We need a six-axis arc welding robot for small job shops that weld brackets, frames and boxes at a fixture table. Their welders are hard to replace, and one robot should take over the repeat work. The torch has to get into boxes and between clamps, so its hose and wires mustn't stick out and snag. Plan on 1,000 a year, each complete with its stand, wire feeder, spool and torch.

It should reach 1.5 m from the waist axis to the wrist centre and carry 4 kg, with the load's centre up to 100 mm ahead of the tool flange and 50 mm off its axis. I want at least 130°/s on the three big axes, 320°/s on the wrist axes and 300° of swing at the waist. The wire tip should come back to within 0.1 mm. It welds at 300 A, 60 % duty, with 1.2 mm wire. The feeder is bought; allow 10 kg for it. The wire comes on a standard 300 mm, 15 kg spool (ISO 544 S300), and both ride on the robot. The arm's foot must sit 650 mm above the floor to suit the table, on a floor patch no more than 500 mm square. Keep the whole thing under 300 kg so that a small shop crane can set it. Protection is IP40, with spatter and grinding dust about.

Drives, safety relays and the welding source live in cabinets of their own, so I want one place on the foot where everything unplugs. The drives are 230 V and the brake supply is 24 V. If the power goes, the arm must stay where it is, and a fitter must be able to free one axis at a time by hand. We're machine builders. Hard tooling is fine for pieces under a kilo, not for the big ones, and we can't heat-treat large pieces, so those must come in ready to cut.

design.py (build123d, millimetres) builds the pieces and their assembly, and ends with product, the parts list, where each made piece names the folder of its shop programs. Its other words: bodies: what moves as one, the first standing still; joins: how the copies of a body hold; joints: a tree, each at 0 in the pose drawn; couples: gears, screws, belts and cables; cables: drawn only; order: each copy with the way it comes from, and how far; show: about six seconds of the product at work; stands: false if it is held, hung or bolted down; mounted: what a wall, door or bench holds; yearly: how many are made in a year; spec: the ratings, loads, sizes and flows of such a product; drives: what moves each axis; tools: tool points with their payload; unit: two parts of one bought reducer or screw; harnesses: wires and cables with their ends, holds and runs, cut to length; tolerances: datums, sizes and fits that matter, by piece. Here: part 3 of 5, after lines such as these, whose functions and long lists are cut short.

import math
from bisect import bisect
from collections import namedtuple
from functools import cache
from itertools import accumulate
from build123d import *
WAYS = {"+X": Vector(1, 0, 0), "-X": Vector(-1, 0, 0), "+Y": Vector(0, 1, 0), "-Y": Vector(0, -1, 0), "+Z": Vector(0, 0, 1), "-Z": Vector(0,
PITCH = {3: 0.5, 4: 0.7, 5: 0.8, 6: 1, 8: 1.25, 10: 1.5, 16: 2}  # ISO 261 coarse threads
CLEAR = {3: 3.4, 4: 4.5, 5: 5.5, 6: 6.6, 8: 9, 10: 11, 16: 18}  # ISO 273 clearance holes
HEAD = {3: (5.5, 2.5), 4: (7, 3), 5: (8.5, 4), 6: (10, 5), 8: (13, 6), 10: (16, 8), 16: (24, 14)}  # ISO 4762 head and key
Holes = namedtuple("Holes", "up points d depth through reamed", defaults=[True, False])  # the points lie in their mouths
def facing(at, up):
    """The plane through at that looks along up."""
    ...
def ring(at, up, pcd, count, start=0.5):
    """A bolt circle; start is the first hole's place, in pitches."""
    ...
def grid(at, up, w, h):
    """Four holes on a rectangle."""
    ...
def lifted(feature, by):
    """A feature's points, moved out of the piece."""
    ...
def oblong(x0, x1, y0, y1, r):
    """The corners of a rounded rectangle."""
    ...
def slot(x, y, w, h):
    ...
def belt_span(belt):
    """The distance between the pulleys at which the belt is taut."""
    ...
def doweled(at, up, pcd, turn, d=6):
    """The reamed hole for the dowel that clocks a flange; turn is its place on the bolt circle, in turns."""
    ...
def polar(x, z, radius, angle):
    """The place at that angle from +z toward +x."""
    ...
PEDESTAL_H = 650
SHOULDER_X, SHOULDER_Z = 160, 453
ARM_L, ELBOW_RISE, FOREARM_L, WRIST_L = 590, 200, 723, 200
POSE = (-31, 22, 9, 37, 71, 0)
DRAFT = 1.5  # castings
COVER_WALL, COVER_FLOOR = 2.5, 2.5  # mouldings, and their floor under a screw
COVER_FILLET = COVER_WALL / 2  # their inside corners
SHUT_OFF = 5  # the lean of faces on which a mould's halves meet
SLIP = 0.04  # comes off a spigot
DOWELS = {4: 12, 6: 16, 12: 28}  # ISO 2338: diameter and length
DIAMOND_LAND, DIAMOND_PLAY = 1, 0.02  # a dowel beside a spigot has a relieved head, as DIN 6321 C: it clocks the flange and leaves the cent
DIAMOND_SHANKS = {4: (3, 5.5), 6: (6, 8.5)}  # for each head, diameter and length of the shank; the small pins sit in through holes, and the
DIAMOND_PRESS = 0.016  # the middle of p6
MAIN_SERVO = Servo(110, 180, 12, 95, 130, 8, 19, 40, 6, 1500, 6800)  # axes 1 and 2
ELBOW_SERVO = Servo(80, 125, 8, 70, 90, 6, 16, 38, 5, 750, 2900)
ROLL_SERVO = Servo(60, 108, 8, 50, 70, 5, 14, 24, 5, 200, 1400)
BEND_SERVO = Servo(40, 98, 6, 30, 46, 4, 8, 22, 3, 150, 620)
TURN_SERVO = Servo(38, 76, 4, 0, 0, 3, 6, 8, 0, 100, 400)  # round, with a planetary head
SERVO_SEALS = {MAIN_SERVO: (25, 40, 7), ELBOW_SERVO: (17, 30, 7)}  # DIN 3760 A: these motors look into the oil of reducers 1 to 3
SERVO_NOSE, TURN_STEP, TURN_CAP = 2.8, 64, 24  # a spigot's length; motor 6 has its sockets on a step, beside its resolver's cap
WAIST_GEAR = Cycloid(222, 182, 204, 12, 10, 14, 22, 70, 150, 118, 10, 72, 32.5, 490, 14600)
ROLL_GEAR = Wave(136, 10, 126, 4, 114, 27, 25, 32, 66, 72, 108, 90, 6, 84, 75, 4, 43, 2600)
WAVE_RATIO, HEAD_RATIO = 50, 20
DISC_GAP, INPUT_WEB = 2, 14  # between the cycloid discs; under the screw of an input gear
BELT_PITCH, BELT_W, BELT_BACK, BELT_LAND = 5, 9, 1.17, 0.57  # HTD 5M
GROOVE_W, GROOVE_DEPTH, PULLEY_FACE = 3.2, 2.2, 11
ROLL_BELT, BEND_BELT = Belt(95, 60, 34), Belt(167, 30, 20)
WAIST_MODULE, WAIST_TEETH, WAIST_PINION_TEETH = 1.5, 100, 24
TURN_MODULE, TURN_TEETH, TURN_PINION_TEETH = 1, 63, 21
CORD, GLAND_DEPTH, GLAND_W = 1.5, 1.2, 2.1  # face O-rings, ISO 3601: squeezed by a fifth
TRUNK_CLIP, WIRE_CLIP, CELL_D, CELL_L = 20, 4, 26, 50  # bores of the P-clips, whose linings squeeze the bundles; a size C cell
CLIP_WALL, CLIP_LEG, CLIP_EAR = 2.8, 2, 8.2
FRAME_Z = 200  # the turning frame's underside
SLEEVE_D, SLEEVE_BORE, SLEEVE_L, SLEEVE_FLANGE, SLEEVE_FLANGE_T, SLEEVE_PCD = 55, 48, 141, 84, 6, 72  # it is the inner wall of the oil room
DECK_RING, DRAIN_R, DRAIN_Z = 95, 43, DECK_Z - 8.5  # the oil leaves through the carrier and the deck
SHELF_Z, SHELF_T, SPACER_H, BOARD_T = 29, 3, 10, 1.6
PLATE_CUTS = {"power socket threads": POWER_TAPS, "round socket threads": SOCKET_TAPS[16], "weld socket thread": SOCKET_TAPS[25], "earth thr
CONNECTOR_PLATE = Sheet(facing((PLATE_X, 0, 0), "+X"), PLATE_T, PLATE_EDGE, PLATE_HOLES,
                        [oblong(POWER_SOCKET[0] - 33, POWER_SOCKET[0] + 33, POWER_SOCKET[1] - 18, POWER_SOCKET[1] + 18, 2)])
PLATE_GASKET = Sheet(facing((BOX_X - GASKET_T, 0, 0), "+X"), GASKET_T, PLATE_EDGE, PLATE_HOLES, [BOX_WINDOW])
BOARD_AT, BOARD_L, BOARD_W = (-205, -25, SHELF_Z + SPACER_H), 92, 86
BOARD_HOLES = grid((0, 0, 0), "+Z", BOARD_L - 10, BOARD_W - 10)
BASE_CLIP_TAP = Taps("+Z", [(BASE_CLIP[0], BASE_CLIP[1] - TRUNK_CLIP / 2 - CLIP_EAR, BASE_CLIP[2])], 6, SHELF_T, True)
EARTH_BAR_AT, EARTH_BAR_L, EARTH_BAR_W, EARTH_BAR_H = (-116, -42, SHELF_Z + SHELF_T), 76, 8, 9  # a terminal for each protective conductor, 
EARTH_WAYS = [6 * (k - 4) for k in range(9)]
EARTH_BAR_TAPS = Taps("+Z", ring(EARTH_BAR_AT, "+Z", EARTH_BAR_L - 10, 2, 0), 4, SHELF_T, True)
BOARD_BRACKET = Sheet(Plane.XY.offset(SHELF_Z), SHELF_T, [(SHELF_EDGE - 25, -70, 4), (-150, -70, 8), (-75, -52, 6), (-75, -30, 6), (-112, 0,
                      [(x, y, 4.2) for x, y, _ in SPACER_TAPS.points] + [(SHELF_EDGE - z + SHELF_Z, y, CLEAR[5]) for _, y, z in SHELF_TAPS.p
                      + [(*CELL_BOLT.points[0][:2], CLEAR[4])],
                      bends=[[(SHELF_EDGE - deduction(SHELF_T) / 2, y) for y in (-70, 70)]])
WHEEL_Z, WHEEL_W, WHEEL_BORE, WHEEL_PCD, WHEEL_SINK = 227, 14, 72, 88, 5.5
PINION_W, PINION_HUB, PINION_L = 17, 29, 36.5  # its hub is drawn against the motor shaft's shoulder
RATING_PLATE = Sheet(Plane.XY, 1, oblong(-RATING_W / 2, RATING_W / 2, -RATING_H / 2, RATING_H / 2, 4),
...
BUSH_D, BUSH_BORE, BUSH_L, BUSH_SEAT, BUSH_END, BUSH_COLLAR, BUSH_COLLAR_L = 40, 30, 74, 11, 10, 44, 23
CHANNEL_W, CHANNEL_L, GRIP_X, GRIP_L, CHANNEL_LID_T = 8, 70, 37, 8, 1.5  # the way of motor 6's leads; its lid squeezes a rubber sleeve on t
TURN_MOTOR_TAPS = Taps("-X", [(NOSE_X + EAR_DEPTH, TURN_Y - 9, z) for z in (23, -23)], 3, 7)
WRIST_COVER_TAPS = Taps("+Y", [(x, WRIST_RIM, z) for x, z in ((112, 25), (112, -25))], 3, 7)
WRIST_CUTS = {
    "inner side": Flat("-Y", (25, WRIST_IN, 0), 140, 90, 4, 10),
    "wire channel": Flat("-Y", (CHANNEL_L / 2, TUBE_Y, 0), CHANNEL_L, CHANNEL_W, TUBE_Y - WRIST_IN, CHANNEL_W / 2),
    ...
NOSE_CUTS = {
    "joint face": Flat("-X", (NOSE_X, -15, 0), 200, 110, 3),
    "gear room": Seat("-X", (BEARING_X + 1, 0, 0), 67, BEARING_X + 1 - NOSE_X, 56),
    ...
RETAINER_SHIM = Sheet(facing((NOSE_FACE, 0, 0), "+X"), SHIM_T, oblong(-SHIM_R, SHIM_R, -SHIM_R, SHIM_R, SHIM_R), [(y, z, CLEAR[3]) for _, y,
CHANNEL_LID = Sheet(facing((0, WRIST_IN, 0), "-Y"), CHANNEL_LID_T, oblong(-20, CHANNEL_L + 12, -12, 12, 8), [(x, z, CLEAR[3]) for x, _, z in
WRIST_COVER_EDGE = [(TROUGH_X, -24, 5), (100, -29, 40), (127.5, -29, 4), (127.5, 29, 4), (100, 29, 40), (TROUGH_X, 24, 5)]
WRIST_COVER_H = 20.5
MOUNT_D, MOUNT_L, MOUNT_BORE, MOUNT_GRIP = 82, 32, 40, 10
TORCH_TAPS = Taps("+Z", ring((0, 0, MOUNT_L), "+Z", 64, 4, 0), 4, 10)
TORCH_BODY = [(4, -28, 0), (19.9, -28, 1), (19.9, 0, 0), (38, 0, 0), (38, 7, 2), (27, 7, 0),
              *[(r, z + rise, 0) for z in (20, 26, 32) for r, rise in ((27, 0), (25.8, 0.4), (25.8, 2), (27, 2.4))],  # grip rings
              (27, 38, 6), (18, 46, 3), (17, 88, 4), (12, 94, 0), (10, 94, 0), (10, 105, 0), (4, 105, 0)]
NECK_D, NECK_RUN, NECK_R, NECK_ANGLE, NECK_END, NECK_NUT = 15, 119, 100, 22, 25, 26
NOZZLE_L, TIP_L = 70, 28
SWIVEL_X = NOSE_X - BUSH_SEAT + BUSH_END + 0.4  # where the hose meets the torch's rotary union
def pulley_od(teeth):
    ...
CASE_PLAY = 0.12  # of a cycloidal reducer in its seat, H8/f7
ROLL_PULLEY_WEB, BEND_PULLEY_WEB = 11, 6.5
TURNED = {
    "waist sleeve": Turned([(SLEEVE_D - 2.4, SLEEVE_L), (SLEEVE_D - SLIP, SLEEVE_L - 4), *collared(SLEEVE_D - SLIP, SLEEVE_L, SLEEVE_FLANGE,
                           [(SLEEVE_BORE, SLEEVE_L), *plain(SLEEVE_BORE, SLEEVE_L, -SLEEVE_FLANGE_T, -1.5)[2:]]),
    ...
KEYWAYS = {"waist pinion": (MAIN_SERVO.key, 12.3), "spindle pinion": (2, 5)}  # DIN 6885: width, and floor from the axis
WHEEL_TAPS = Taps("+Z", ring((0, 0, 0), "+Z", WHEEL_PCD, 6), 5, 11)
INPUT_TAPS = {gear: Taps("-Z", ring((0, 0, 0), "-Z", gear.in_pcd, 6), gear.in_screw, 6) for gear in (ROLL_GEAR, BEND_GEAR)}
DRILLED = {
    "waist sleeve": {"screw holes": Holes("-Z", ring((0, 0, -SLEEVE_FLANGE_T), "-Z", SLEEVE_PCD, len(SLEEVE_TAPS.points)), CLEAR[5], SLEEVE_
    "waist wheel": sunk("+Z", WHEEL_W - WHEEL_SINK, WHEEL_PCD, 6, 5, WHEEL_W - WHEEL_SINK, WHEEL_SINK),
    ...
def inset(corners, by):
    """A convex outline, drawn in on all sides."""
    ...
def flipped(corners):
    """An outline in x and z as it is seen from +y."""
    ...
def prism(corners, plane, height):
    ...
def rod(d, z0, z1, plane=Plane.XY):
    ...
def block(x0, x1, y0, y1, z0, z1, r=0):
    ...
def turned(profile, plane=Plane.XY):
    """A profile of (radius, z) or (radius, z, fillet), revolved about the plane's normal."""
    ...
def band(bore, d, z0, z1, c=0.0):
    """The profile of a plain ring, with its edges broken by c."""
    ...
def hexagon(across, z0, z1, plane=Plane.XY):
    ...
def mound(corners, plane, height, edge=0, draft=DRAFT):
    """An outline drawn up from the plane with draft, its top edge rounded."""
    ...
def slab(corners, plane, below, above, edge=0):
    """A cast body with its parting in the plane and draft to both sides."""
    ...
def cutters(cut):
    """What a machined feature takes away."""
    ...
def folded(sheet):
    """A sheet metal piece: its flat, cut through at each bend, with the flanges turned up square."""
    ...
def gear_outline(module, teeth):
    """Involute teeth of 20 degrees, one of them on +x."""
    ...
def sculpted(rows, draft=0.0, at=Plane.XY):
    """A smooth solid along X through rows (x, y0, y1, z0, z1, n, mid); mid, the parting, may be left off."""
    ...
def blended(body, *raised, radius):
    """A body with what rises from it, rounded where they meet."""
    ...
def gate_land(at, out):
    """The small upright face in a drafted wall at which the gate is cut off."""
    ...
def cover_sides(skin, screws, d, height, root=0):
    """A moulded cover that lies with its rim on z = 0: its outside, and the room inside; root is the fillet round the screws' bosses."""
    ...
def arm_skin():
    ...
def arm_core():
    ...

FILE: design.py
def make_lower_arm():
    with BuildPart() as arm:
        add(arm_skin())
        add(arm_core(), mode=Mode.SUBTRACT)
        add(cutters(ARM_DRAINS), mode=Mode.SUBTRACT)
        for cuts in ARM_CUTS.values():
            for cut in cuts.values():
                add(cutters(cut), mode=Mode.SUBTRACT)
    return arm.part


@cache
def elbow_skin():
    with BuildPart() as skin:
        add(slab(ELBOW_EDGE, Plane.XZ, -ELBOW_FACE - 3, 3 - ELBOW_SEAT, 3))
        add(slab(ELBOW_LUG, Plane.XZ, -30, 3 - ELBOW_SEAT, 3))
        add(turned([(0, ELBOW_SEAT - 3), (84, ELBOW_SEAT - 3), (85, 0), (84, 12, 8), (0, 30)], facing((0, 0, 0), "+Y")))  # flange of reducer 3
        add(turned(BARREL, facing((0, 0, ELBOW_RISE), "+X")))
        add(turned([(0, -40), (62, -40), (61, -14, 4), (0, -14)], facing((0, 0, 0), "+Y")), mode=Mode.SUBTRACT)
    return skin.part


def elbow_openings():
    """The motor room and the bore of the barrel."""
    return [mound(inset(ELBOW_EDGE, 10), Plane.XZ.offset(-ELBOW_FLOOR), -130), turned(BARREL_ROOM, facing((0, 0, ELBOW_RISE), "+X"))]


@cache
def elbow_core():
    motor_room, barrel_room = elbow_openings()
    with BuildPart() as core:
        add(motor_room)
        add(rod(159, -40, ELBOW_MOTOR_Y + 3, facing((0, 0, 0), "+Y")), mode=Mode.SUBTRACT)  # wall of reducer 3
        add(prism(ELBOW_PAD, Plane.XZ.offset(40), -43 - ELBOW_MOTOR_Y), mode=Mode.SUBTRACT)
        add(block(BARREL_FLOOR + 1, 175, -27, 61, 115, 196, 5))  # belt tunnel
        add(barrel_room)
    return core.part


def make_elbow_housing():
    with BuildPart() as housing:
        add(elbow_skin())
        add(elbow_core(), mode=Mode.SUBTRACT)
        for cut in ELBOW_CUTS.values():
            add(cutters(cut), mode=Mode.SUBTRACT)
    return housing.part


@cache
def forearm_skin():
    with BuildPart() as skin:
        add(sculpted([(*row, 0) for row in FOREARM_ROWS], DRAFT))
        add(prism([(200, -90, 0), (221, -90, 0), (218.5, 0, 0), (221, 90, 0), (200, 90, 0)], Plane.XZ.offset(-90), 180), mode=Mode.SUBTRACT)  # draft on the root
        add(prism(FOREARM_PAD, Plane.XZ.offset(-72), -30) & slab(oblong(270, 450, 74, SIDE_Y + 5, 0), Plane.XY, -60, 60))
        add(turned([(0, TIP_Y - 6), (TIP_R, TIP_Y - 2, 4), (TIP_R, SIDE_Y + 1), (50, SIDE_Y + 5), (0, SIDE_Y + 6)], facing((FOREARM_L, 0, 0), "+Y")))
    return skin.part


@cache
def forearm_openings():
    """The core's way out through the root, the hose mouth, the two windows and the tip."""
    windows = [slab(oblong(x0, x1, y, 135, 10), Plane.XY, z0, z1, 8) for (x0, x1, z0, z1), y in ((MOTOR_WINDOW, 66), (BELT_WINDOW, 80))]
    root = turned([(0, 180), (31, 183), (31, 250), (0, 250)], facing((0, 0, 0), "+X"))
    tip = turned([(0, 2), (34, 5), (34, TIP_FLOOR), (41, TIP_FLOOR), (41, 138), (0, 142)], facing((FOREARM_L, 0, 0), "+Y"))
    return [root, slab(HOSE_MOUTH, Plane.XY, -75, 75), *windows, tip]


@cache
def forearm_core():
    with BuildPart() as core:
        add(sculpted(FOREARM_ROOM))
        add(block(392, 422, PRONG_IN + 1, BEND_MOTOR_Y + 2, -70, 12, 3), mode=Mode.SUBTRACT)  # shelf of motor 5 and of the wire guard
        add(prism([(394, PRONG_IN, 2), (450, PRONG_IN, 20), (470, 44, 0), (590, 44, 0), (590, PRONG_WALL, 0), (394, PRONG_WALL, 2)], Plane.XY.offset(-70), 140), mode=Mode.SUBTRACT)  # wall that guards the belt
        for z0, z1 in ((BEND_MOTOR_Z + 24, 75), (-75, BEND_MOTOR_Z - 24)):  # it runs on over and under motor 5
            add(block(350, 398, PRONG_IN, PRONG_WALL, z0, z1), mode=Mode.SUBTRACT)
        add(rod(26, -12, 2, facing((*TIP_CLIP[:2], -6), "+Y")), mode=Mode.SUBTRACT)  # clip boss
        add(forearm_openings())
    return core.part


def make_forearm():
    with BuildPart() as forearm:
        add(forearm_skin())
        add(forearm_core(), mode=Mode.SUBTRACT)
        for cut in (*FOREARM_CUTS.values(), ROOT_SCREW_SEAT):
            add(cutters(cut), mode=Mode.SUBTRACT)
    return forearm.part


def nose_outline():
    """Round the hose bore, with a lobe over motor 6."""
    sine = (NOSE_R - LOBE_R) / TURN_Y
    cosine = math.sqrt(1 - sine ** 2)
    a, b = (NOSE_R * sine, NOSE_R * cosine), (TURN_Y + LOBE_R * sine, LOBE_R * cosine)
    c, d = (b[0], -b[1]), (a[0], -a[1])
    return Face(Wire([Edge.make_three_point_arc(a, (-NOSE_R, 0), d), Edge.make_line(d, c), Edge.make_three_point_arc(c, (TURN_Y + LOBE_R, 0), b), Edge.make_line(b, a)]))


@cache
def wrist_skin():
    plan = [(-45, 11, 0), (BULKHEAD_X - 1, 11, 4), (BULKHEAD_X - 1, -50, 0), (NOSE_X + 4, -50, 0), (NOSE_X + 4, 75, 0), (BULKHEAD_X - 1, 75, 0),
            (BULKHEAD_X - 1, WRIST_RIM + 3, 0), (TROUGH_X - 1, WRIST_RIM + 3, 0), (TROUGH_X - 1, WRIST_HUB + 5, 3), (-45, WRIST_HUB + 5, 0)]
    with BuildPart() as skin:
        add(rod(2 * WRIST_HUB_R, 0, 60, facing((0, 0, 0), "+Y")))
        add(prism([(0, -25, 0), (TROUGH_X, -25, 40), (100, -30, 40), (NOSE_X, -30, 0), (NOSE_X, 30, 0), (100, 30, 40), (TROUGH_X, 25, 40), (0, 25, 0)], Plane.XZ, -WRIST_RIM - 3))
        add(Solid.extrude(facing((BULKHEAD_X - 6, 0, 0), "+X") * nose_outline(), (25, 0, 0)) & slab(oblong(BULKHEAD_X - 1, 160, -60, 80, 0), Plane.XY, -50, 50))
        add(slab(plan, Plane.XY, -50, 50), mode=Mode.INTERSECT)
    return skin.part


def make_wrist_body():
    with BuildPart() as wrist:
        add(wrist_skin())
        for cut in WRIST_CUTS.values():
            add(cutters(cut), mode=Mode.SUBTRACT)
    return wrist.part


@cache
def nose_skin():
    with BuildPart() as skin:
        parting = facing((NOSE_X - 2, 0, 0), "+X")
        add(mound(nose_outline(), parting, 42, 0, 1.1) & mound(oblong(-80, TURN_Y + LOBE_R + 2, -70, 70, 0), parting, 42, 14))
        add(mound(Face(Wire.make_circle(NOSE_R - 0.3)), parting, NOSE_FACE - NOSE_X + 4.6, 0, 1.1))
    return skin.part


def nose_core():
    return turned([(0, NOSE_X - 22), (29, NOSE_X - 22), (31, NOSE_X - 2), (29, NOSE_FRONT + 22), (0, NOSE_FRONT + 22)], facing((0, 0, 0), "+X"))


def make_wrist_nose():
    with BuildPart() as nose:
        add(nose_skin())
        add(nose_core(), mode=Mode.SUBTRACT)
        for cut in NOSE_CUTS.values():
            add(cutters(cut), mode=Mode.SUBTRACT)
    return nose.part


# ================================================================ moulded covers
def seen_from_left(taps):
    return [(x, -z) for x, _, z in taps.points]


@cache
def elbow_cover_sides():
    def skin(wall):
        lid = mound(inset(flipped(ELBOW_EDGE), 2.5 + wall), Plane.XY, ELBOW_COVER_H - wall, 5 - wall, 14)
        dome = turned([(0, 0), (DOME_R + 3 - wall, 0), (DOME_R - wall, DOME_H - wall, 6 - wall), (0, DOME_H - wall)], Plane((DOME_AT[0], -DOME_AT[1], 0)))
        tower = mound(inset(flipped(TOWER_EDGE), wall), Plane.XY, TOWER_H - wall, 4 - wall, 3)
        return blended(lid, dome, tower, radius=COVER_FILLET + wall)
    return cover_sides(skin, seen_from_left(ELBOW_COVER_TAPS), 4, ELBOW_COVER_H, COVER_FILLET)


@cache
def forearm_cover_sides():
    def skin(wall):
        lid = mound(inset(flipped(FOREARM_COVER_EDGE), wall), Plane.XY, FOREARM_COVER_H - wall, 3.5 - wall, 10)
        return lid + mound(inset(flipped(LABEL_FIELD), wall), Plane.XY, FOREARM_COVER_H + 1.5 - wall, 0, 10)
    return cover_sides(skin, seen_from_left(FOREARM_COVER_TAPS), 4, FOREARM_COVER_H)


@cache
def belt_cover_sides():
    def skin(wall):
        lid = mound(inset(flipped(BELT_COVER_EDGE), wall), Plane.XY, BELT_COVER_H - wall, 5 - wall, 10)
        lid += mound(inset(WIRE_RIDGE, wall), Plane.XY, BOSS_H - 1.5 - wall, 3.5 - wall, 10)
        return lid + turned([(0, 0), (BOSS_R + 3 - wall, 0), (BOSS_R - wall, BOSS_H - wall, 3.5 - wall), (0, BOSS_H - wall)], Plane((FOREARM_L, 0, 0)))
    return cover_sides(skin, seen_from_left(BELT_COVER_TAPS), 4, BELT_COVER_H)


@cache
def wrist_cover_sides():
    def skin(wall):
        return mound(inset(flipped(WRIST_COVER_EDGE), wall), Plane.XY, WRIST_COVER_H - wall, 3.2 - wall, 1.5)
    outside, room = cover_sides(skin, seen_from_left(WRIST_COVER_TAPS), 3, WRIST_COVER_H)
    notches = [prism([(x - 3.3, COVER_FLOOR, 0), (x + 3.3, COVER_FLOOR, 0), (x + 4.1, 22, 0), (x - 4.1, 22, 0)], Plane.XZ.offset(-y), -y / 2) for x, y in seen_from_left(WRIST_COVER_TAPS)]
    return outside.cut(*notches), room


def wrist_doorway():
    """The opening for motor 6."""
    return mound(oblong(120, 133, -20.5, 20.5, 2), Plane.XY, WRIST_COVER_H - COVER_WALL, 0, SHUT_OFF)


@cache
def cable_shield_sides():
    return cover_sides(lambda wall: mound(inset(SHIELD_EDGE, wall), Plane.XY, SHIELD_H - wall, 6 - wall, 10), SHIELD_SCREWS, 5, SHIELD_H, COVER_FILLET)


def moulded(outside, *hollows, gate=()):
    with BuildPart() as cover:
        add(outside)
        if gate:
            add(gate_land(*gate))
        for hollow in hollows:
            add(hollow, mode=Mode.SUBTRACT)
    return cover.part


def make_elbow_cover():
    return moulded(*elbow_cover_sides(), gate=ELBOW_COVER_GATE)


def make_forearm_cover():
    return moulded(*forearm_cover_sides(), gate=FOREARM_COVER_GATE)


def make_belt_cover():
    return moulded(*belt_cover_sides(), gate=BELT_COVER_GATE)


def make_wrist_cover():
    return moulded(*wrist_cover_sides(), wrist_doorway())


def make_cable_shield():
    return moulded(*cable_shield_sides())


# ================================================================ sheet metal
def sheet_piece(sheet, *tapped):
    with BuildPart() as piece:
        add(folded(sheet))
        for taps in tapped:
            add(cutters(taps), mode=Mode.SUBTRACT)
    return piece.part


def make_connector_plate():
    return sheet_piece(CONNECTOR_PLATE, *PLATE_CUTS.values())


def make_plate_gasket():
    return sheet_piece(PLATE_GASKET)


def make_board_bracket():
    return sheet_piece(BOARD_BRACKET, BASE_CLIP_TAP, EARTH_BAR_TAPS)


def make_rating_plate():
    return sheet_piece(RATING_PLATE)

def make_waist_cable_bracket():
    return sheet_piece(WAIST_GUIDE, WAIST_CLIP_TAP)


def make_elbow_cable_bracket():
    return sheet_piece(ELBOW_GUIDE, ELBOW_CLIP_TAP)


def make_spool_bracket():
    return sheet_piece(SPOOL_BRACKET, SPOOL_HOLES, *LOOP_CLIP_TAPS)


def make_feeder_bracket():
    return sheet_piece(FEEDER_BRACKET)


def make_feeder_insulator():
    return sheet_piece(FEEDER_INSULATOR)


def make_roll_motor_bracket():
    return sheet_piece(ROLL_MOUNT)


def make_bend_motor_plate():
    return sheet_piece(BEND_MOUNT)


def make_wire_guard():
    return sheet_piece(WIRE_GUARD)


def make_mouth_plate():
    return sheet_piece(MOUTH_PLATE)


def make_mouth_seal():
    return sheet_piece(MOUTH_SEAL)


def make_channel_lid():
    return sheet_piece(CHANNEL_LID)


def make_retainer_shim():
    return sheet_piece(RETAINER_SHIM)


# ================================================================ turned pieces
def lathe_blank(name):
    shape = TURNED[name]
    return turned([(d / 2, *rest) for d, *rest in shape.outside + shape.inside[::-1]])


def turned_piece(name):
    with BuildPart() as piece:
        add(lathe_blank(name))
        if name in DRILLED:
            for cut in DRILLED[name].values():
                add(cutters(cut), mode=Mode.SUBTRACT)
    return piece.part


def spur_gear(name, module, teeth):
    with BuildPart() as gear:
        add(turned_piece(name))
        extrude(Pos(0, 0, -1) * gear_outline(module, teeth), amount=50, dir=(0, 0, 1), mode=Mode.INTERSECT)
        if name in KEYWAYS:
            width, floor = KEYWAYS[name]
            Box(floor, width, 100, align=(Align.MIN, Align.CENTER, Align.CENTER), mode=Mode.SUBTRACT)
    return gear.part


def grooves(teeth, z0):
    """The grooves of an HTD 5M pulley, one of them on +x."""
    groove = prism(slot(pulley_od(teeth) / 2 - GROOVE_DEPTH + 3, 0, 6, GROOVE_W), Plane.XY.offset(z0), PULLEY_FACE)
    return [groove.rotate(Axis.Z, 360 * k / teeth) for k in range(teeth)]


def make_waist_sleeve():
    return turned_piece("waist sleeve")


def make_waist_liner():
    return turned_piece("waist liner")


def make_waist_bush():
    return turned_piece("waist bush")


def make_waist_wheel():
    return spur_gear("waist wheel", WAIST_MODULE, WAIST_TEETH)


def make_waist_pinion():
    return spur_gear("waist pinion", WAIST_MODULE, WAIST_PINION_TEETH)


def make_stop_pin():
    return turned_piece("stop pin")


def make_shoulder_stop_pin():
    return turned_piece("shoulder stop pin")


def make_roll_pulley():
    with BuildPart() as pulley:
        add(turned_piece("roll pulley"))
        add(grooves(ROLL_BELT.driven, -ROLL_PULLEY_WEB), mode=Mode.SUBTRACT)
    return pulley.part


def make_bend_pulley():
    with BuildPart() as pulley:
        add(turned_piece("bend pulley"))
        add(grooves(BEND_BELT.driven, -BEND_PULLEY_WEB), mode=Mode.SUBTRACT)
    return pulley.part


def make_roll_shaft():
    return turned_piece("roll shaft")


def make_roll_guard():
    return turned_piece("roll guard")


def make_hose_liner():
    return turned_piece("hose liner")


def make_wire_tube():
    return turned_piece("wire tube")


def make_pulley_guard():
    return turned_piece("pulley guard")


def make_hose_bush():
    return turned_piece("hose bush")


def make_bearing_retainer():
    return turned_piece("bearing retainer")


def make_flange_spindle():
    return turned_piece("flange spindle")


def make_spindle_gear():
    return spur_gear("spindle gear", TURN_MODULE, TURN_TEETH)


def make_spindle_pinion():
    return spur_gear("spindle pinion", TURN_MODULE, TURN_PINION_TEETH)


def make_torch_mount():
    return turned_piece("torch mount")


def make_measurement_board():
    with BuildPart() as board:
        with BuildSketch():
            Rectangle(BOARD_L, BOARD_W)
            with Locations(*BOARD_HOLES):
                Circle(1.6, mode=Mode.SUBTRACT)
        extrude(amount=BOARD_T)
    return board.part


# ================================================================ bought: servo motors (flange on z = 0, shaft toward -z), inside
def unit(plus, minus=()):
    with BuildPart() as piece:
        add(plus)
        if minus:
            add(minus, mode=Mode.SUBTRACT)
    return piece.part


def nosed(d, length, c=0.6):
    """A spigot or shaft end that hangs from z = 0, with a lead-in."""
    return turned([(0, -length), (d / 2 - c, -length), (d / 2, c - length), (d / 2, 0), (0, 0)])


def servo_inside(s):
    """Bore of the case, journal, bearing diameter and width, and where the stator ends, brake and resolver begin and the room ends."""
    journal, bearing = (25, 47) if s is MAIN_SERVO else (s.shaft + 1, 2 * s.shaft + 4)
    return 0.8 * s.side, journal, bearing, 0.07 * s.length, [f * s.length for f in (0.53, 0.64, 0.83, 0.96)]


def servo_front(s):
    """Where the front bearing begins: behind the oil seal, if the motor has one."""
    return 6 if s in SERVO_SEALS else 2


def servo_sockets(s):
    """The mouths of the power and the resolver socket, which look along -x; those of motor 6 look back, along +z."""
    if s is TURN_SERVO:
        return [(0, side * (TURN_CAP / 2 + 3.5), TURN_STEP + 0.5) for side in (1, -1)]
    if s is MAIN_SERVO:
        return [(-s.side / 2 - 14, y, 0.72 * s.length) for y in (-14, 14)]
    return [(-s.side / 2 - 7, 0, f * s.length) for f in (0.68, 0.88)]


def make_servo_case(s):
    bore, journal, bearing, width, (_, brake, resolver, end) = servo_inside(s)
    half, flute, front = s.side / 2, s.pcd / math.sqrt(8) - HEAD[s.screw][0] / 2 - 2.5, servo_front(s)
    room = turned([(0, -5), (journal / 2 + 0.2, -5), (journal / 2 + 0.2, front), (bearing / 2, front), (bearing / 2, front + width), (bore / 2, front + width), (bore / 2, brake - width),
                   (bearing / 2, brake - width), (bearing / 2, brake), (bore / 2, brake), (bore / 2, resolver), (0.35 * bore, resolver), (0.35 * bore, end), (0, end)])
    if s is TURN_SERVO:
        ears = [(TURN_Y - MESH_SET - y, z) for _, y, z in TURN_MOTOR_TAPS.points]
        sockets = [prism(oblong(-5.5, 5.5, -4, 4, 1), Plane(p), -1) & rod(s.side - 1, 0, s.length) for p in servo_sockets(s)]
        return unit([rod(s.side - SLIP, -HEAD_L, TURN_STEP), rod(TURN_CAP, TURN_STEP, s.length), *sockets, prism(slot(ears[0][0], 0, 8, 2 * ears[0][1] + 8), Plane.XY.offset(-EAR_DEPTH), s.flange)],
                    [room, rod(30, -14, -2), rod(HEAD_SHAFT + 2.1, -HEAD_L, -2), *[rod(CLEAR[3], -EAR_DEPTH, 0, Plane((x, y, 0))) for x, y in ears]])
    corner = [(half, 0.56 * half, 2), (flute + 0.06 * s.side, 0.56 * half, 1.5), (0.56 * half, flute + 0.06 * s.side, 1.5), (0.56 * half, half, 2)]
    if s.side < 80:
        corner = [(half, 0.56 * half, 2), (0.56 * half, half, 2)]
    body = [(x * c - y * n, x * n + y * c, r) for c, n in ((1, 0), (0, 1), (-1, 0), (0, -1)) for x, y, r in corner]
    plus = [prism(oblong(-half, half, -half, half, 0.14 * s.side if s.side > 60 else 3), Plane.XY, s.flange), nosed(s.spigot - SLIP, SERVO_NOSE), prism(body, Plane.XY, s.length)]
    minus = [room, *[rod(CLEAR[s.screw] if s.side > 60 else s.screw, 0, s.flange, Plane(p)) for p in ring((0, 0, 0), "+Z", s.pcd, 4)]]
    if s in SERVO_SEALS:
        _, seat, deep = SERVO_SEALS[s]
        minus.append(rod(seat, -SERVO_NOSE, deep - SERVO_NOSE))
    if s is MAIN_SERVO:  # its end cap is the connection box
        cap = [(56, -33, 8), (56, 33, 8), (21, 79, 10), (-21, 79, 10), (-56, 33, 8), (-56, -33, 8), (-21, -79, 10), (21, -79, 10)]
        plus += [mound(cap, Plane.XY.offset(s.length - 22), 23, 4), prism(oblong(-28, 28, -63, 63, 8), Plane.XY.offset(0.52 * s.length), 0.48 * s.length - 21),
                 rod(20, 0, 74, facing((10, 0, 0.58 * s.length), "+Y"))]
        plus += [rod(d, -16, 0, facing(p, "-X")) for p, d in zip(servo_sockets(s), (20, 15))]
        minus += [block(53, 58, y - 2, y + 2, s.length - 22, s.length - 5) for y in (-14, 14)]  # flutes
        minus += [rod(HEAD[s.screw][0] + 1.5, s.flange, s.length + 2, Plane(p)) for p in ring((0, 0, 0), "+Z", s.pcd, 4)]  # the driver's way
    else:
        plus += [prism(oblong(-8, 8, -6, 6, 1), facing(p, "-X"), -8) for p in servo_sockets(s)]
    return unit(plus, minus)


def make_servo_stator(s):
    bore, _, _, width, (stator, *_) = servo_inside(s)
    return turned(band(0.56 * bore + 0.8, bore, servo_front(s) + width + 2, stator, 1))


def make_servo_rotor(s):
    bore, journal, _, width, (stator, _, resolver, end) = servo_inside(s)
    shoulder = {MAIN_SERVO: PINION_L - s.reach, ELBOW_SERVO: -SERVO_NOSE}.get(s, -0.3)
    plus = [nosed(s.shaft, s.reach), rod(journal, shoulder, end - 1), rod(0.56 * bore, servo_front(s) + width + 5, stator - 3), rod(0.4 * bore, resolver + 2, end - 2)]
    if s.key:  # DIN 6885
        plus.append(block(0, s.shaft / 2 + 0.4 * s.key, -s.key / 2, s.key / 2, 1 - s.reach, 15 - s.reach))
    return unit(plus, [rod(6, -s.reach, 18 - s.reach)] if s.shaft >= 16 else ())


def make_servo_bearing(s):
    _, journal, bearing, width, _ = servo_inside(s)
    return turned(band(journal + 0.04, bearing, 0, width, 0.3))


def make_servo_brake(s):
    bore, journal, _, _, (_, brake, resolver, _) = servo_inside(s)
    return turned(band(journal + 1, bore, brake, resolver, 1))


def make_servo_resolver(s):
    bore, _, _, _, (_, _, resolver, end) = servo_inside(s)
    return turned(band(0.4 * bore + 0.6, 0.7 * bore, resolver + 1, end, 0.5))


def make_gearhead_output():
    """Planet carrier and keyed shaft of motor 6's planetary head."""
    tip = NOSE_X - TURN_GEAR_X - TURN_GEAR_W
    return unit([rod(29, -13.5, -2.5), rod(HEAD_SHAFT + 2, NOSE_X - TURN_GEAR_X, -13), rod(HEAD_SHAFT - 0.03, tip, -13), block(0, 4.8, -1, 1, tip + 0.5, tip + 7)],
                [rod(TURN_SERVO.shaft + 1, -TURN_SERVO.reach - 0.5, 0)])


# ================================================================ bought: cycloidal reducers (case seat on z = 0, output toward -z)
def cycloid_levels(g):
    """From the output up: the case's end, the first bearing, the two discs, the second bearing and the carrier's end."""
    return [round(f * (g.spigot + g.reach) - g.reach, 1) for f in (0.07, 0.2, 0.36, 0.51, 0.66, 0.84)]


def make_cycloid_case(g):
    end, _, low, _, high, _ = cycloid_levels(g)
    r, bore = (g.body - CASE_PLAY) / 2, g.out_d / 2 + 6
    case = turned([(bore, end), (r, end), (r, -g.flange), (g.od / 2, -g.flange, 1), (g.od / 2, 0), (r, 0), (r, 3), (r - 1.6, 3), (r - 1.6, 5.7), (r, 5.7), (r, g.spigot - 1),
                   (r - 1, g.spigot), (bore, g.spigot), (bore, high), (bore - 3, high), (bore - 3, low), (bore, low)])
    pins = [rod(4, low, high, Plane(p)) for p in ring((0, 0, 0), "+Z", g.out_d + 6, 40)]
    return unit([case, *pins], [rod(CLEAR[g.screw], -g.flange, 0, Plane(p)) for p in ring((0, 0, 0), "+Z", g.pcd, g.count)] + cutters(doweled((0, 0, 0), "+Z", g.pcd, 0)))


def cycloid_posts(g):
    return ring((0, 0, 0), "+Z", (g.out_d + g.bore) / 2, 6), (g.out_d - g.bore) / 5


def make_cycloid_carrier(g):
    _, _, low, _, high, top = cycloid_levels(g)
    points, d = cycloid_posts(g)
    drain = [rod(6, -g.reach, low, Plane((0, -DRAIN_R, 0)))] if g is WAIST_GEAR else []
    return unit([turned(band(g.bore, g.out_d - SLIP, -g.reach, low, 0.5)), turned(band(g.bore, g.out_d - SLIP, high, top)), *[rod(d, low, high, Plane(p)) for p in points]],
                [rod(g.out_screw, -g.reach, 18 - g.reach, Plane(p)) for p in ring((0, 0, 0), "+Z", g.out_pcd, 12)] + cutters(doweled((0, 0, -g.reach), "-Z", g.out_pcd, 0)) + drain)


def make_cycloid_disc(g):
    """One of the two discs, 39 lobes on 40 pins; the lobes are drawn clear of the pins."""
    _, _, low, middle, _, _ = cycloid_levels(g)
    points, d = cycloid_posts(g)
    throw, thick = 1.2, middle - low - DISC_GAP / 2
    return unit([rod(g.out_d - 1, 0, thick, Plane((throw, 0, 0)))], [rod(g.bore + 6, 0, thick, Plane((throw, 0, 0))), *[rod(d + 2 * throw, 0, thick, Plane((x + throw - 0.02, y, 0))) for x, y, _ in points],
                                                                     *[rod(7, 0, thick, Plane(p)) for p in ring((throw, 0, 0), "+Z", g.out_d + 1.2, 39)]])


def make_cycloid_bearing(g):
    _, first, low, *_ = cycloid_levels(g)
    return turned(band(g.out_d, g.out_d + 12, 0, low - first, 0.5))


def make_cycloid_input(g, s, gap):
    """The input gear, keyed on the shaft of a motor whose flange stands gap above the seat."""
    return unit([rod(g.bore - 1, gap - s.reach - INPUT_WEB, gap - 6)],
                [rod(CLEAR[6], -s.reach, gap), rod(s.shaft + 0.02, gap - s.reach, gap), Pos(0, 0, gap - 5) * nosed(s.shaft + 2, 2.5, 1.5),
                 block(0, s.shaft / 2 + 0.47 * s.key, -s.key / 2, s.key / 2, gap - s.reach, gap)])


def make_waist_input():
    """The hollow centre gear of reducer 1, with its flange for the wheel; it runs in the oil, round the sleeve."""
    seat = WHEEL_Z - FRAME_Z
    _, _, low, _, high, _ = cycloid_levels(WAIST_GEAR)
    return unit([rod(WAIST_GEAR.bore - 0.1, -50, seat), rod(WAIST_GEAR.bore + 3, low + 0.05, high - 0.05),
                 rod(100, seat - 11, seat), rod(WHEEL_BORE - SLIP, seat, seat + WHEEL_W)],
                [rod(SLEEVE_D + 4, -50, 70), *[rod(5, seat - 11, seat, Plane(p)) for p in WHEEL_TAPS.points]])


def make_lip_seal(d, od, w):
    """DIN 3760 A, open toward +z; lip and rim are drawn as they are before fitting."""
    a, b = d / 2 - 0.7, od / 2 + 0.15
    return turned([(a + 1, 0), (b, 0), (b, w), (b - 1.5, w), (b - 1.5, 0.3 * w), (a + 2.5, 0.3 * w), (a + 2.5, 0.9 * w), (a + 1, 0.9 * w), (a, 0.7 * w)])


def make_face_ring(bore):
    return unit([Solid.make_torus((bore + CORD) / 2, CORD / 2, Plane.XY.offset(-GLAND_DEPTH / 2))])


def make_o_ring(g):
    """ISO 3601, cord 2, squeezed by a fifth in its groove."""
    return unit([Solid.make_torus((g.body - CASE_PLAY) / 2 - 0.6, 1, Plane.XY.offset(4.35))])


# ================================================================ bought: hollow strain wave units (seat on z = 0, output toward +z)
def make_wave_housing(g):
    r, bore = (g.body - SLIP) / 2, g.out_d / 2 + 0.05
    return unit([turned([(bore, g.out_z - 3), (r, g.out_z - 3), (r, g.flange), (g.od / 2, g.flange), (g.od / 2, 0), (r, 0), (r, 0.6 - g.depth), (r - 0.6, -g.depth),
                         (g.in_d / 2 + 0.05, -g.depth), (g.in_d / 2 + 0.05, 4 - g.depth), (bore - 4, 4 - g.depth), (bore - 4, 2), (bore, 2)])],
                [rod(CLEAR[g.screw], 0, g.flange, Plane(p)) for p in ring((0, 0, 0), "+Z", g.pcd, 12)])


def wave_output_holes(g):
    """The threads in the output, and its dowel hole."""
    at = (0, 0, g.out_z)
    if g is ROLL_GEAR:
        return ring(at, "+Z", g.out_pcd, 8, 0)[1:], doweled(at, "+Z", g.out_pcd, 0)
    return ring(at, "+Z", g.out_pcd, 8), doweled(at, "+Z", g.out_pcd, 0.5, 4)


def make_wave_output(g):
    """Inner ring of the crossed roller bearing, with the flexspline."""
    r, (points, dowel) = (g.out_d - SLIP) / 2, wave_output_holes(g)
    return unit([turned([(g.shaft / 2 + 0.05, g.out_z), (r - 0.5, g.out_z), (r, g.out_z - 0.5), (r, 2.1), (r - 4.2, 2.1), (r - 4.2, 6 - g.depth), (r - 5, 6 - g.depth), (r - 5, 2.1), (g.shaft / 2 + 0.05, 2.1)])],
                [rod(g.out_screw, -14, 0, Plane(p)) for p in points] + cutters(dowel))


def make_wave_input(g):
    """Hollow shaft with the wave generator."""
    return unit([rod(g.shaft, -g.in_z, g.out_z - 1), rod(g.in_d - SLIP, -g.in_z, 6 - g.depth), rod(g.out_d - 10.4, 6 - g.depth, 15 - g.depth)],
                [rod(g.bore, -g.in_z, g.out_z), *[rod(g.in_screw, -g.in_z, 7 - g.in_z, Plane(p)) for p in INPUT_TAPS[g].points]])


def belt_geometry(belt):
    r1, r2 = (n * BELT_PITCH / (2 * math.pi) for n in (belt.driven, belt.driver))
    span = belt_span(belt)
    lean = math.asin((r1 - r2) / span)
    return r1, r2, span, lean, span * math.cos(lean), r1 * (math.pi / 2 - lean) % BELT_PITCH


def driver_turn(belt):
    """The angle at which the motor's pulley meshes."""
    _, r2, _, lean, run, first = belt_geometry(belt)
    return math.degrees(math.pi / 2 - lean - (first - run) % BELT_PITCH / r2)


def make_belt(belt):
    """Round the driven pulley at the origin and the motor's on +x."""
    r1, r2, span, lean, run, first = belt_geometry(belt)

    def point(s, h):
        s %= belt.teeth * BELT_PITCH
        wrap = r2 * (math.pi - 2 * lean)
        if s < run:
            return (r1 + h) * math.sin(lean) + s * math.cos(lean), (r1 + h) * math.cos(lean) - s * math.sin(lean)
        if s < run + wrap:
            return polar(span, 0, r2 + h, math.degrees(lean + (s - run) / r2))
        if s < 2 * run + wrap:
            return span + (r2 + h) * math.sin(lean) - (s - run - wrap) * math.cos(lean), -(r2 + h) * math.cos(lean) - (s - run - wrap) * math.sin(lean)
        return polar(0, 0, r1 + h, math.degrees(math.pi - lean + (s - 2 * run - wrap) / r1))

    teeth = [point(first + k * BELT_PITCH + u, -BELT_LAND - depth) for k in range(belt.teeth) for u, depth in ((-1.6, 0), (-0.8, 1.9), (0.8, 1.9), (1.6, 0))]
    a, b = point(0, BELT_BACK), point(run, BELT_BACK)
    c, d = (b[0], -b[1]), (a[0], -a[1])
    back = Wire([Edge.make_line(a, b), Edge.make_three_point_arc(b, (span + r2 + BELT_BACK, 0), c), Edge.make_line(c, d), Edge.make_three_point_arc(d, (-r1 - BELT_BACK, 0), a)])
    return Solid.extrude(Face(back, [Wire.make_polygon(teeth)]), (0, 0, BELT_W))


def make_motor_pulley(belt, s, hub):
    """A flanged stock pulley, keyed, with a set screw in its hub."""
    od = pulley_od(belt.driver)
    return unit([rod(s.shaft + 14, 0, hub), rod(od + 5, hub, hub + 1), rod(od, hub, hub + 1 + PULLEY_FACE), rod(od + 5, hub + 1 + PULLEY_FACE, hub + 2 + PULLEY_FACE)],
                [rod(s.shaft + 0.02, 0, 30), block(0, s.shaft / 2 + 0.47 * s.key, -s.key / 2, s.key / 2, 0, 30), rod(3, 0, 20, facing((0, 0, hub / 2), "+Y")), *grooves(belt.driver, hub + 1)])


# ================================================================ bought: standard parts
def make_bearing_outer_ring():
    return turned(band((BEARING_D + BEARING_OD) / 2 + 0.05, BEARING_OD, 0, BEARING_W, 0.3))


def make_bearing_inner_ring():
    return turned(band(BEARING_D, (BEARING_D + BEARING_OD) / 2 - 0.05, 0, BEARING_W, 0.3))


@cache
def make_cap_screw(d, length):
    head, key = HEAD[d]
    return unit([turned([(0, -length), (0.42 * d, -length), (d / 2, 0.08 * d - length), (d / 2, 0), (head / 2, 0), (head / 2, 0.9 * d), (head / 2 - 0.1 * d, d), (0, d)])], [hexagon(key, 0.45 * d, d)])


@cache
def make_button_screw(d, length):
    return unit([turned([(0, -length), (0.42 * d, -length), (d / 2, 0.08 * d - length), (d / 2, 0), (0.95 * d, 0), (0.95 * d, 0.1 * d), (0.75 * d, 0.37 * d), (0.4 * d, 0.55 * d), (0, 0.55 * d)])],
                [hexagon(d / 2 + 0.5, 0.2 * d, d)])


def make_set_screw(d, length):
    return unit([rod(d, -length, 0)], [hexagon(d / 2, -2, 0)])


def make_nut(d, across, height):
    return unit([hexagon(across, 0, height)], [rod(d, 0, height)])


def make_washer(bore, d, t):
    return turned(band(bore, d, 0, t))


def make_dowel(d):
    return turned([(0, 0), (0.4 * d, 0), (d / 2, d / 8), (d / 2, DOWELS[d] - d / 8), (0.4 * d, DOWELS[d]), (0, DOWELS[d])])


def make_diamond_dowel(d):
    """Round where it is pressed in; its head bears on two lands, toward +y and -y."""
    shank_d, shank_l = DIAMOND_SHANKS[d]
    r, head, land = (shank_d + DIAMOND_PRESS) / 2, Plane.XY.offset(shank_l), DIAMOND_LAND / 2
    shank = turned([(0, 0), (0.8 * r, 0), (r, r / 4), (r, shank_l), (0, shank_l)])
    diamond = [(0.4 * d, 0, 0), (land, d / 2, 0), (-land, d / 2, 0), (-0.4 * d, 0, 0), (-land, -d / 2, 0), (land, -d / 2, 0)]
    return unit([shank, make_dowel(d) & prism(diamond, head, DOWELS[d]) & rod(d - DIAMOND_PLAY, 0, DOWELS[d], head)])


def make_anchor_stud():
    return rod(16, 0, 85)


def make_board_spacer():
    return unit([rod(4.2, 0, SPACER_H)], [rod(3, 0, SPACER_H)])


def make_oil_plug():
    return unit([rod(10, -8, 0), rod(14, 0, 3)], [hexagon(5, -2, 3)])


def make_buffer(stop):
    return turned(band(stop.d - 0.6, stop.buffer, 0, stop.high, 0.5))


def make_insulating_bush():
    return unit([rod(COLLAR_D, 0.5 - TRAY_T, 0), rod(20, 0, COLLAR_T)], [rod(8.2, -TRAY_T, COLLAR_T)])


def make_clip(d, screw):
    """A rubber-lined P-clip on z = 0: the bundle runs along y, the screw stands on +x."""
    middle, width = facing((0, 0, d / 2 + CLIP_WALL), "+Y"), 2 * screw + 3
    return unit([rod(d + 2 * CLIP_WALL - 0.1, -width / 2, width / 2, middle), prism(oblong(0, d / 2 + CLIP_EAR + screw + 1, -width / 2, width / 2, 1), Plane.XY, CLIP_LEG)],
                [rod(d, -width, width, middle), rod(CLEAR[screw], 0, CLIP_LEG, Plane((d / 2 + CLIP_EAR, 0, 0)))])


def make_earth_bar():
    """A brass bar with a cross hole and a clamping screw for each wire."""
    return unit([block(-EARTH_BAR_L / 2, EARTH_BAR_L / 2, -EARTH_BAR_W / 2, EARTH_BAR_W / 2, 0, EARTH_BAR_H), *[rod(5, 0, 3, Plane((x, 0, EARTH_BAR_H))) for x in EARTH_WAYS]],
                [*[rod(4, -EARTH_BAR_W, EARTH_BAR_W, facing((x, 0, EARTH_BAR_H / 2), "+Y")) for x in EARTH_WAYS], *[block(x - 0.4, x + 0.4, -3, 3, EARTH_BAR_H + 2, EARTH_BAR_H + 3) for x in EARTH_WAYS],
                 *[rod(CLEAR[4], 0, EARTH_BAR_H, Plane((x - EARTH_BAR_AT[0], 0, 0))) for x, _, _ in EARTH_BAR_TAPS.points]])


def make_mouth_grommet():
    return unit([turned(band(24, 37, -MOUTH_PLATE_T - 2.2, 2.2, 0.6))], [turned(band(GROMMET_HOLE, 40, -MOUTH_PLATE_T, 0))])


def make_membrane_grommet(bore, hole):
    """Its skirt grips in the bore, and its skin closes round the hose or harness."""
    r = bore / 2
    return turned([(hole / 2 + 0.25, 0.5), (r - 2, 0.5), (r - 2, -8), (r - 0.5, -8), (r + 0.3, -6.5), (r + 0.3, 0), (r + 4, 0), (r + 4, 2, 1), (hole / 2 + 0.25, 2)])


def make_wire_grip():
    return turned(band(4, CHANNEL_W + 0.8, -GRIP_L / 2, GRIP_L / 2))


def make_cable_gland():
    return unit([rod(25, -11, 0), hexagon(29, 0, 6), turned([(0, 6), (14, 6), (14, 22, 5), (0, 22)])], [rod(11, -11, 22)])


def make_round_socket(d, length, mouth=0, thread=16):
    """A fitting that screws into the connector plate."""
    return unit([rod(thread, -12, 0), hexagon(1.25 * thread, 0, 3), turned([(0, 3), (d / 2, 3), (d / 2, length, 1), (0, length)])], [rod(mouth, 4, length)] if mouth else ())


def make_brake_button():
    """Its cap lies 6 below the rim of its collar."""
    return unit([make_round_socket(20, 14, 16), rod(14, 4, 8)])


def make_brake_selector():
    return unit([make_round_socket(18, 9)], [block(-1, 1, -4, 4, 1, 9)])


def make_power_socket():
    return unit([prism(oblong(-46.5, 46.5, -21.5, 21.5, 4), Plane.XY, 4), prism(oblong(-36, 36, -20, 20, 5), Plane.XY, 28), block(-32, 32, -17, 17, -12, 0)],
                [block(-32, 32, -16, 16, 14, 28), *[rod(CLEAR[4], 0, 4, Plane(p)) for p in grid((0, 0, 0), "+Z", 83, 32)]])


def make_backup_cell():
    return turned([(0, -CELL_L / 2), (CELL_D / 2, -CELL_L / 2, 1), (CELL_D / 2, CELL_L / 2, 1), (0, CELL_L / 2)])


# ================================================================ bought: welding gear
def feeder_drive():
    """Feed plate with four rolls, gear motor and gas valve."""
    x = FEEDER_FRONT - FEEDER_L / 2
    rolls = [rod(30, -6, 10, facing((x + u, 0, ELBOW_RISE + v), "+Y")) for u in (-24, 24) for v in (-15.5, 15.5)]
    return [block(x - 70, x + 70, 8, 22, FEEDER_Z + 14, ELBOW_RISE + 42), *rolls, rod(70, 22, 62, facing((x, 0, 180), "+Y")), rod(56, x - 100, x, facing((0, 52, 152), "+X")),
            block(x + 50, x + 90, 20, 50, FEEDER_Z + 14, 160)]


def make_feeder_chassis():
    front, back = facing((FEEDER_FRONT, 0, 0), "+X"), facing((FEEDER_FRONT - FEEDER_L, 0, 0), "+X")
    wire = facing((FEEDER_FRONT, 0, ELBOW_RISE), "+X")
    plus = [prism(FEEDER_EDGE, front, -5), prism(FEEDER_EDGE, back, 8), block(FEEDER_FRONT - FEEDER_L, FEEDER_FRONT, -48, 112, FEEDER_Z, FEEDER_Z + 14),
            turned([(0, 0), (29, 0), (29, 26, 3), (23, 28), (23, 80, 20), (14, TORCH_PLUG_L), (0, TORCH_PLUG_L)], wire), rod(22, -FEEDER_L - 24, -FEEDER_L, wire),
            *[rod(26, 0, 12, facing((FEEDER_FRONT, y, z), "+X")) for y, z in FEEDER_PORTS.values()],
            prism(oblong(-32, 0, 232, 244, 3), front, 3), hexagon(14, 0, 10, facing((FEEDER_FRONT, 85, 190), "+X")), rod(9, 10, 24, facing((FEEDER_FRONT, 85, 190), "+X"))]  # inching key, blow-out nipple
    return unit(plus + feeder_drive(), [*cutters(FEEDER_TAPS), *cutters(HOOD_TAPS), rod(4, -FEEDER_L - 24, TORCH_PLUG_L, wire)])

def make_feeder_hood():
    plane = facing((FEEDER_FRONT - 5, 0, 0), "+X")
    (y0, z0, _), (y1, z1, _) = FEEDER_EDGE[2:4]
    slope = Plane((FEEDER_FRONT - 26, (y0 + y1) / 2, (z0 + z1) / 2), (1, 0, 0), (0, z1 - z0, y0 - y1))
    latch = turned([(0, -1), (17, -1), (17, 6, 2), (9, 6), (9, 16, 3), (0, 16)], slope)
    window = prism(oblong(FEEDER_FRONT - 212, FEEDER_FRONT - 140, 120, 186, 5), Plane.XZ.offset(-114), -10)
    return unit([prism(FEEDER_EDGE, plane, 13 - FEEDER_L), latch],
                [prism(inset(FEEDER_EDGE, 3.9), plane, -FEEDER_L), block(FEEDER_FRONT - FEEDER_L, FEEDER_FRONT, -48, 112, FEEDER_Z, FEEDER_Z + 15), window,
                 *cutters(Holes("-Y", lifted(HOOD_TAPS, 4), CLEAR[4], 4))])


@cache
def spool_holder():
    r = SPOOL_D / 2
    drum = turned([(0, 0), (45, 0), (45, 8), (r - 4, 8, 10), (r - 2, 60), (r + 2, 60), (r + 2, 70), (r - 2, 70), (r - 5, SPOOL_W - 6, 14), (105, SPOOL_W - 5), (101, SPOOL_W - 2),
                   (68, SPOOL_W - 2), (64, SPOOL_W + 3), (56, SPOOL_W + 3), (53, SPOOL_W), (16, SPOOL_W), (14, SPOOL_W + 6), (0, SPOOL_W + 6)])
    nose = prism([(-105, -110, 0), (-212, -24, 10), (-226, 10, 4), (-210, 16, 2), (-210, 24, 2), (-232, 30, 4), (-230, 60, 8), (-100, 117, 0)], Plane.XY.offset(22), 96)  # with its notch
    outlet = facing(SPOOL_OUTLET, "-Y")
    room = turned(band(SPOOL_HUB, SPOOL_ROOM[0], SPOOL_HUB_END - SPOOL_ROOM[1], SPOOL_HUB_END))
    return unit([drum, nose, rod(20, -30, 0, outlet)], [room, rod(4, -60, 0, outlet), *[rod(8, 0, 16, Plane(p)) for p in grid((0, 0, 0), "+Z", 40, 40)]])


def spool_parting():
    """All that belongs to the back half of the case: it ends in the rim band, and carries the hub, into which the lid's knob screws."""
    return rod(2 * SPOOL_D, 0, 65) + rod(SPOOL_HUB + 2, 0, SPOOL_HUB_END) - rod(16, SPOOL_HUB_END - 24, SPOOL_HUB_END)


def make_spool_case():
    return unit([spool_holder() & spool_parting()])


def make_spool_lid():
    return unit([spool_holder()], [spool_parting()])


def make_torch_body():
    return unit([turned(TORCH_BODY)], [rod(CLEAR[4], 0, 7, Plane((x, y, 0))) for x, y, _ in TORCH_TAPS.points])


def make_torch_swivel():
    """The standing half of the torch's rotary union for current, gas and wire."""
    tail = WRIST_L + MOUNT_L + TORCH_BODY[0][1] - SWIVEL_X
    return unit([turned(band(4, BUSH_BORE - 0.16, 0, tail - 0.05, 0.5)), turned(band(4, 7.9, 1, tail + 30))])


NECK_TIP = Pos(NECK_R, 0, NECK_RUN) * Rot(0, NECK_ANGLE, 0) * Pos(-NECK_R, 0, NECK_END)


def make_torch_neck():
    with BuildPart() as neck:
        with BuildLine(Plane.XZ) as path:
            Line((0, 0), (0, NECK_RUN))
            bow = JernArc((0, NECK_RUN), (0, 1), NECK_R, -NECK_ANGLE)
            Line(bow @ 1, bow @ 1 + (bow % 1) * NECK_END)
        with BuildSketch():
            Circle(NECK_D / 2)
            Circle(3, mode=Mode.SUBTRACT)
        sweep(path=path.line)
        add(turned(band(6, 19, 0, 3)))  # the collar under the nut
    return neck.part


def make_neck_nut():
    return unit([turned(band(NECK_D + 0.1, 24, -10, NECK_NUT - 10, 1))], [rod(20, -10, 3)])


def make_gas_diffuser():
    return unit([rod(18, -10, 14), rod(11, 14, NOZZLE_L - TIP_L)], [rod(NECK_D, -10, 0), rod(6, 0, NOZZLE_L), rod(2.5, -8, 8, facing((0, 0, 22), "+X"))])


def make_contact_tip():
    return turned([(0.7, -6), (3, -6), (3, 0), (4, 0), (4, TIP_L - 8), (2.5, TIP_L), (0.7, TIP_L)])


def make_gas_nozzle():
    return turned([(9, 0), (11, 0), (11, NOZZLE_L - 22), (8.5, NOZZLE_L), (7, NOZZLE_L), (9, NOZZLE_L - 22)])


# ================================================================ where everything goes
LINK = {"floor": Location(), "base": Pos(0, 0, PEDESTAL_H) * Rot(0, 0, -90)}
LINK["frame"] = LINK["base"] * Rot(0, 0, POSE[0])
LINK["lower arm"] = LINK["frame"] * Pos(SHOULDER_X, 0, SHOULDER_Z) * Rot(0, POSE[1], 0)
LINK["elbow"] = LINK["lower arm"] * Pos(0, 0, ARM_L) * Rot(0, POSE[2], 0)
LINK["forearm"] = LINK["elbow"] * Pos(0, 0, ELBOW_RISE) * Rot(POSE[3], 0, 0)
LINK["wrist"] = LINK["forearm"] * Pos(FOREARM_L, 0, 0) * Rot(0, POSE[4], 0)
LINK["flange"] = LINK["wrist"] * Pos(WRIST_L, 0, 0) * Rot(POSE[5], 0, 0)
CREAM, BLACK = "#e6d5b4 paint", "black paint"
PIECES, PLACES = {}, {}  # by name: what each piece is; the body and the place of each of its copies


def on(link, at=(0, 0, 0), up="+Z", turn=0):
    """A place on a link."""
    return LINK[link] * facing(at, up).location * Rot(0, 0, turn)


def place(name, body, *locations):
    PLACES.setdefault(name, []).extend((body, at) for at in locations or [LINK[body]])


def made(name, material, finish, body, *locations):
    PIECES[name] = {"folder": name.lower().replace(" ", "_"), "material": material, "finish": finish}
    place(name, body, *locations)


def bought(name, sold_as, finish, grams, body, *locations, material="steel", **more):
    PIECES[name] = {"bought": sold_as, "finish": finish, "material": material, "grams": round(grams, 1), **more}
    place(name, body, *locations)


def standard(name, sold_as, body, *locations):
    PIECES[name] = {"bought": sold_as}
    place(name, body, *locations)


def threads(points, up, d, depth, male=False, pitch=0):
    return [{"male": male, "d": d, "pitch": pitch or PITCH[d], "from": list(p), "to": list(Vector(p) - WAYS[up] * depth)} for p in points]


def stud(d, length, pitch=0):
    return threads([(0, 0, 0)], "+Z", d, length, True, pitch)


def screws(name, body, taps, grip, length, at=None, kind="ISO4762"):
    """One screw in each of the threads, clamping what lies within grip."""
    standard(name, f"{kind} M{taps.d}x{length}", body, *[(at or LINK[body]) * facing(p, taps.up).location for p in lifted(taps, grip)])


def servo(name, s, body, rotor, at, turn=0):
    sold_as = f"AC servo motor 230 V {s.watts} W, {s.side} frame, with resolver and spring brake"
    sold_as += ", oil seal on the shaft" * (s in SERVO_SEALS) + ", tapped flange B14" * (s in (ROLL_SERVO, BEND_SERVO)) + (f", planetary gearbox {HEAD_RATIO} to 1, 3 arcmin" if s is TURN_SERVO else "")
    _, _, _, width, (_, brake, _, _) = servo_inside(s)
    tapped = {"threads": threads(ring((0, 0, 0), "+Z", s.pcd, 4), "-Z", s.screw, s.flange)} if s in (ROLL_SERVO, BEND_SERVO) else {}
    bought(f"{name} case", sold_as, CREAM if s is MAIN_SERVO else BLACK, 0.32 * s.grams, body, at, material="aluminium", **tapped)
    bought(f"{name} stator", sold_as, "copper", 0.3 * s.grams, body, at)
    bought(f"{name} bearing", sold_as, "ground steel", 0.015 * s.grams, body, at * Pos(0, 0, servo_front(s)), at * Pos(0, 0, brake - width))
    if s in SERVO_SEALS:
        bought(f"{name} seal", sold_as, "black rubber", 0.002 * s.grams, body, at * Pos(0, 0, SERVO_SEALS[s][2] - SERVO_NOSE) * Rot(180, 0, 0), material="rubber NBR")
    bought(f"{name} brake", sold_as, "blackened steel", 0.15 * s.grams, body, at)
    bought(f"{name} resolver", sold_as, "brass", 0.03 * s.grams, body, at)
    bought(f"{name} rotor", sold_as, "bright steel", 0.17 * s.grams, rotor, at * Rot(0, 0, turn), threads=threads([(0, 0, -s.reach)] * (s.shaft >= 16), "-Z", 6, 18))
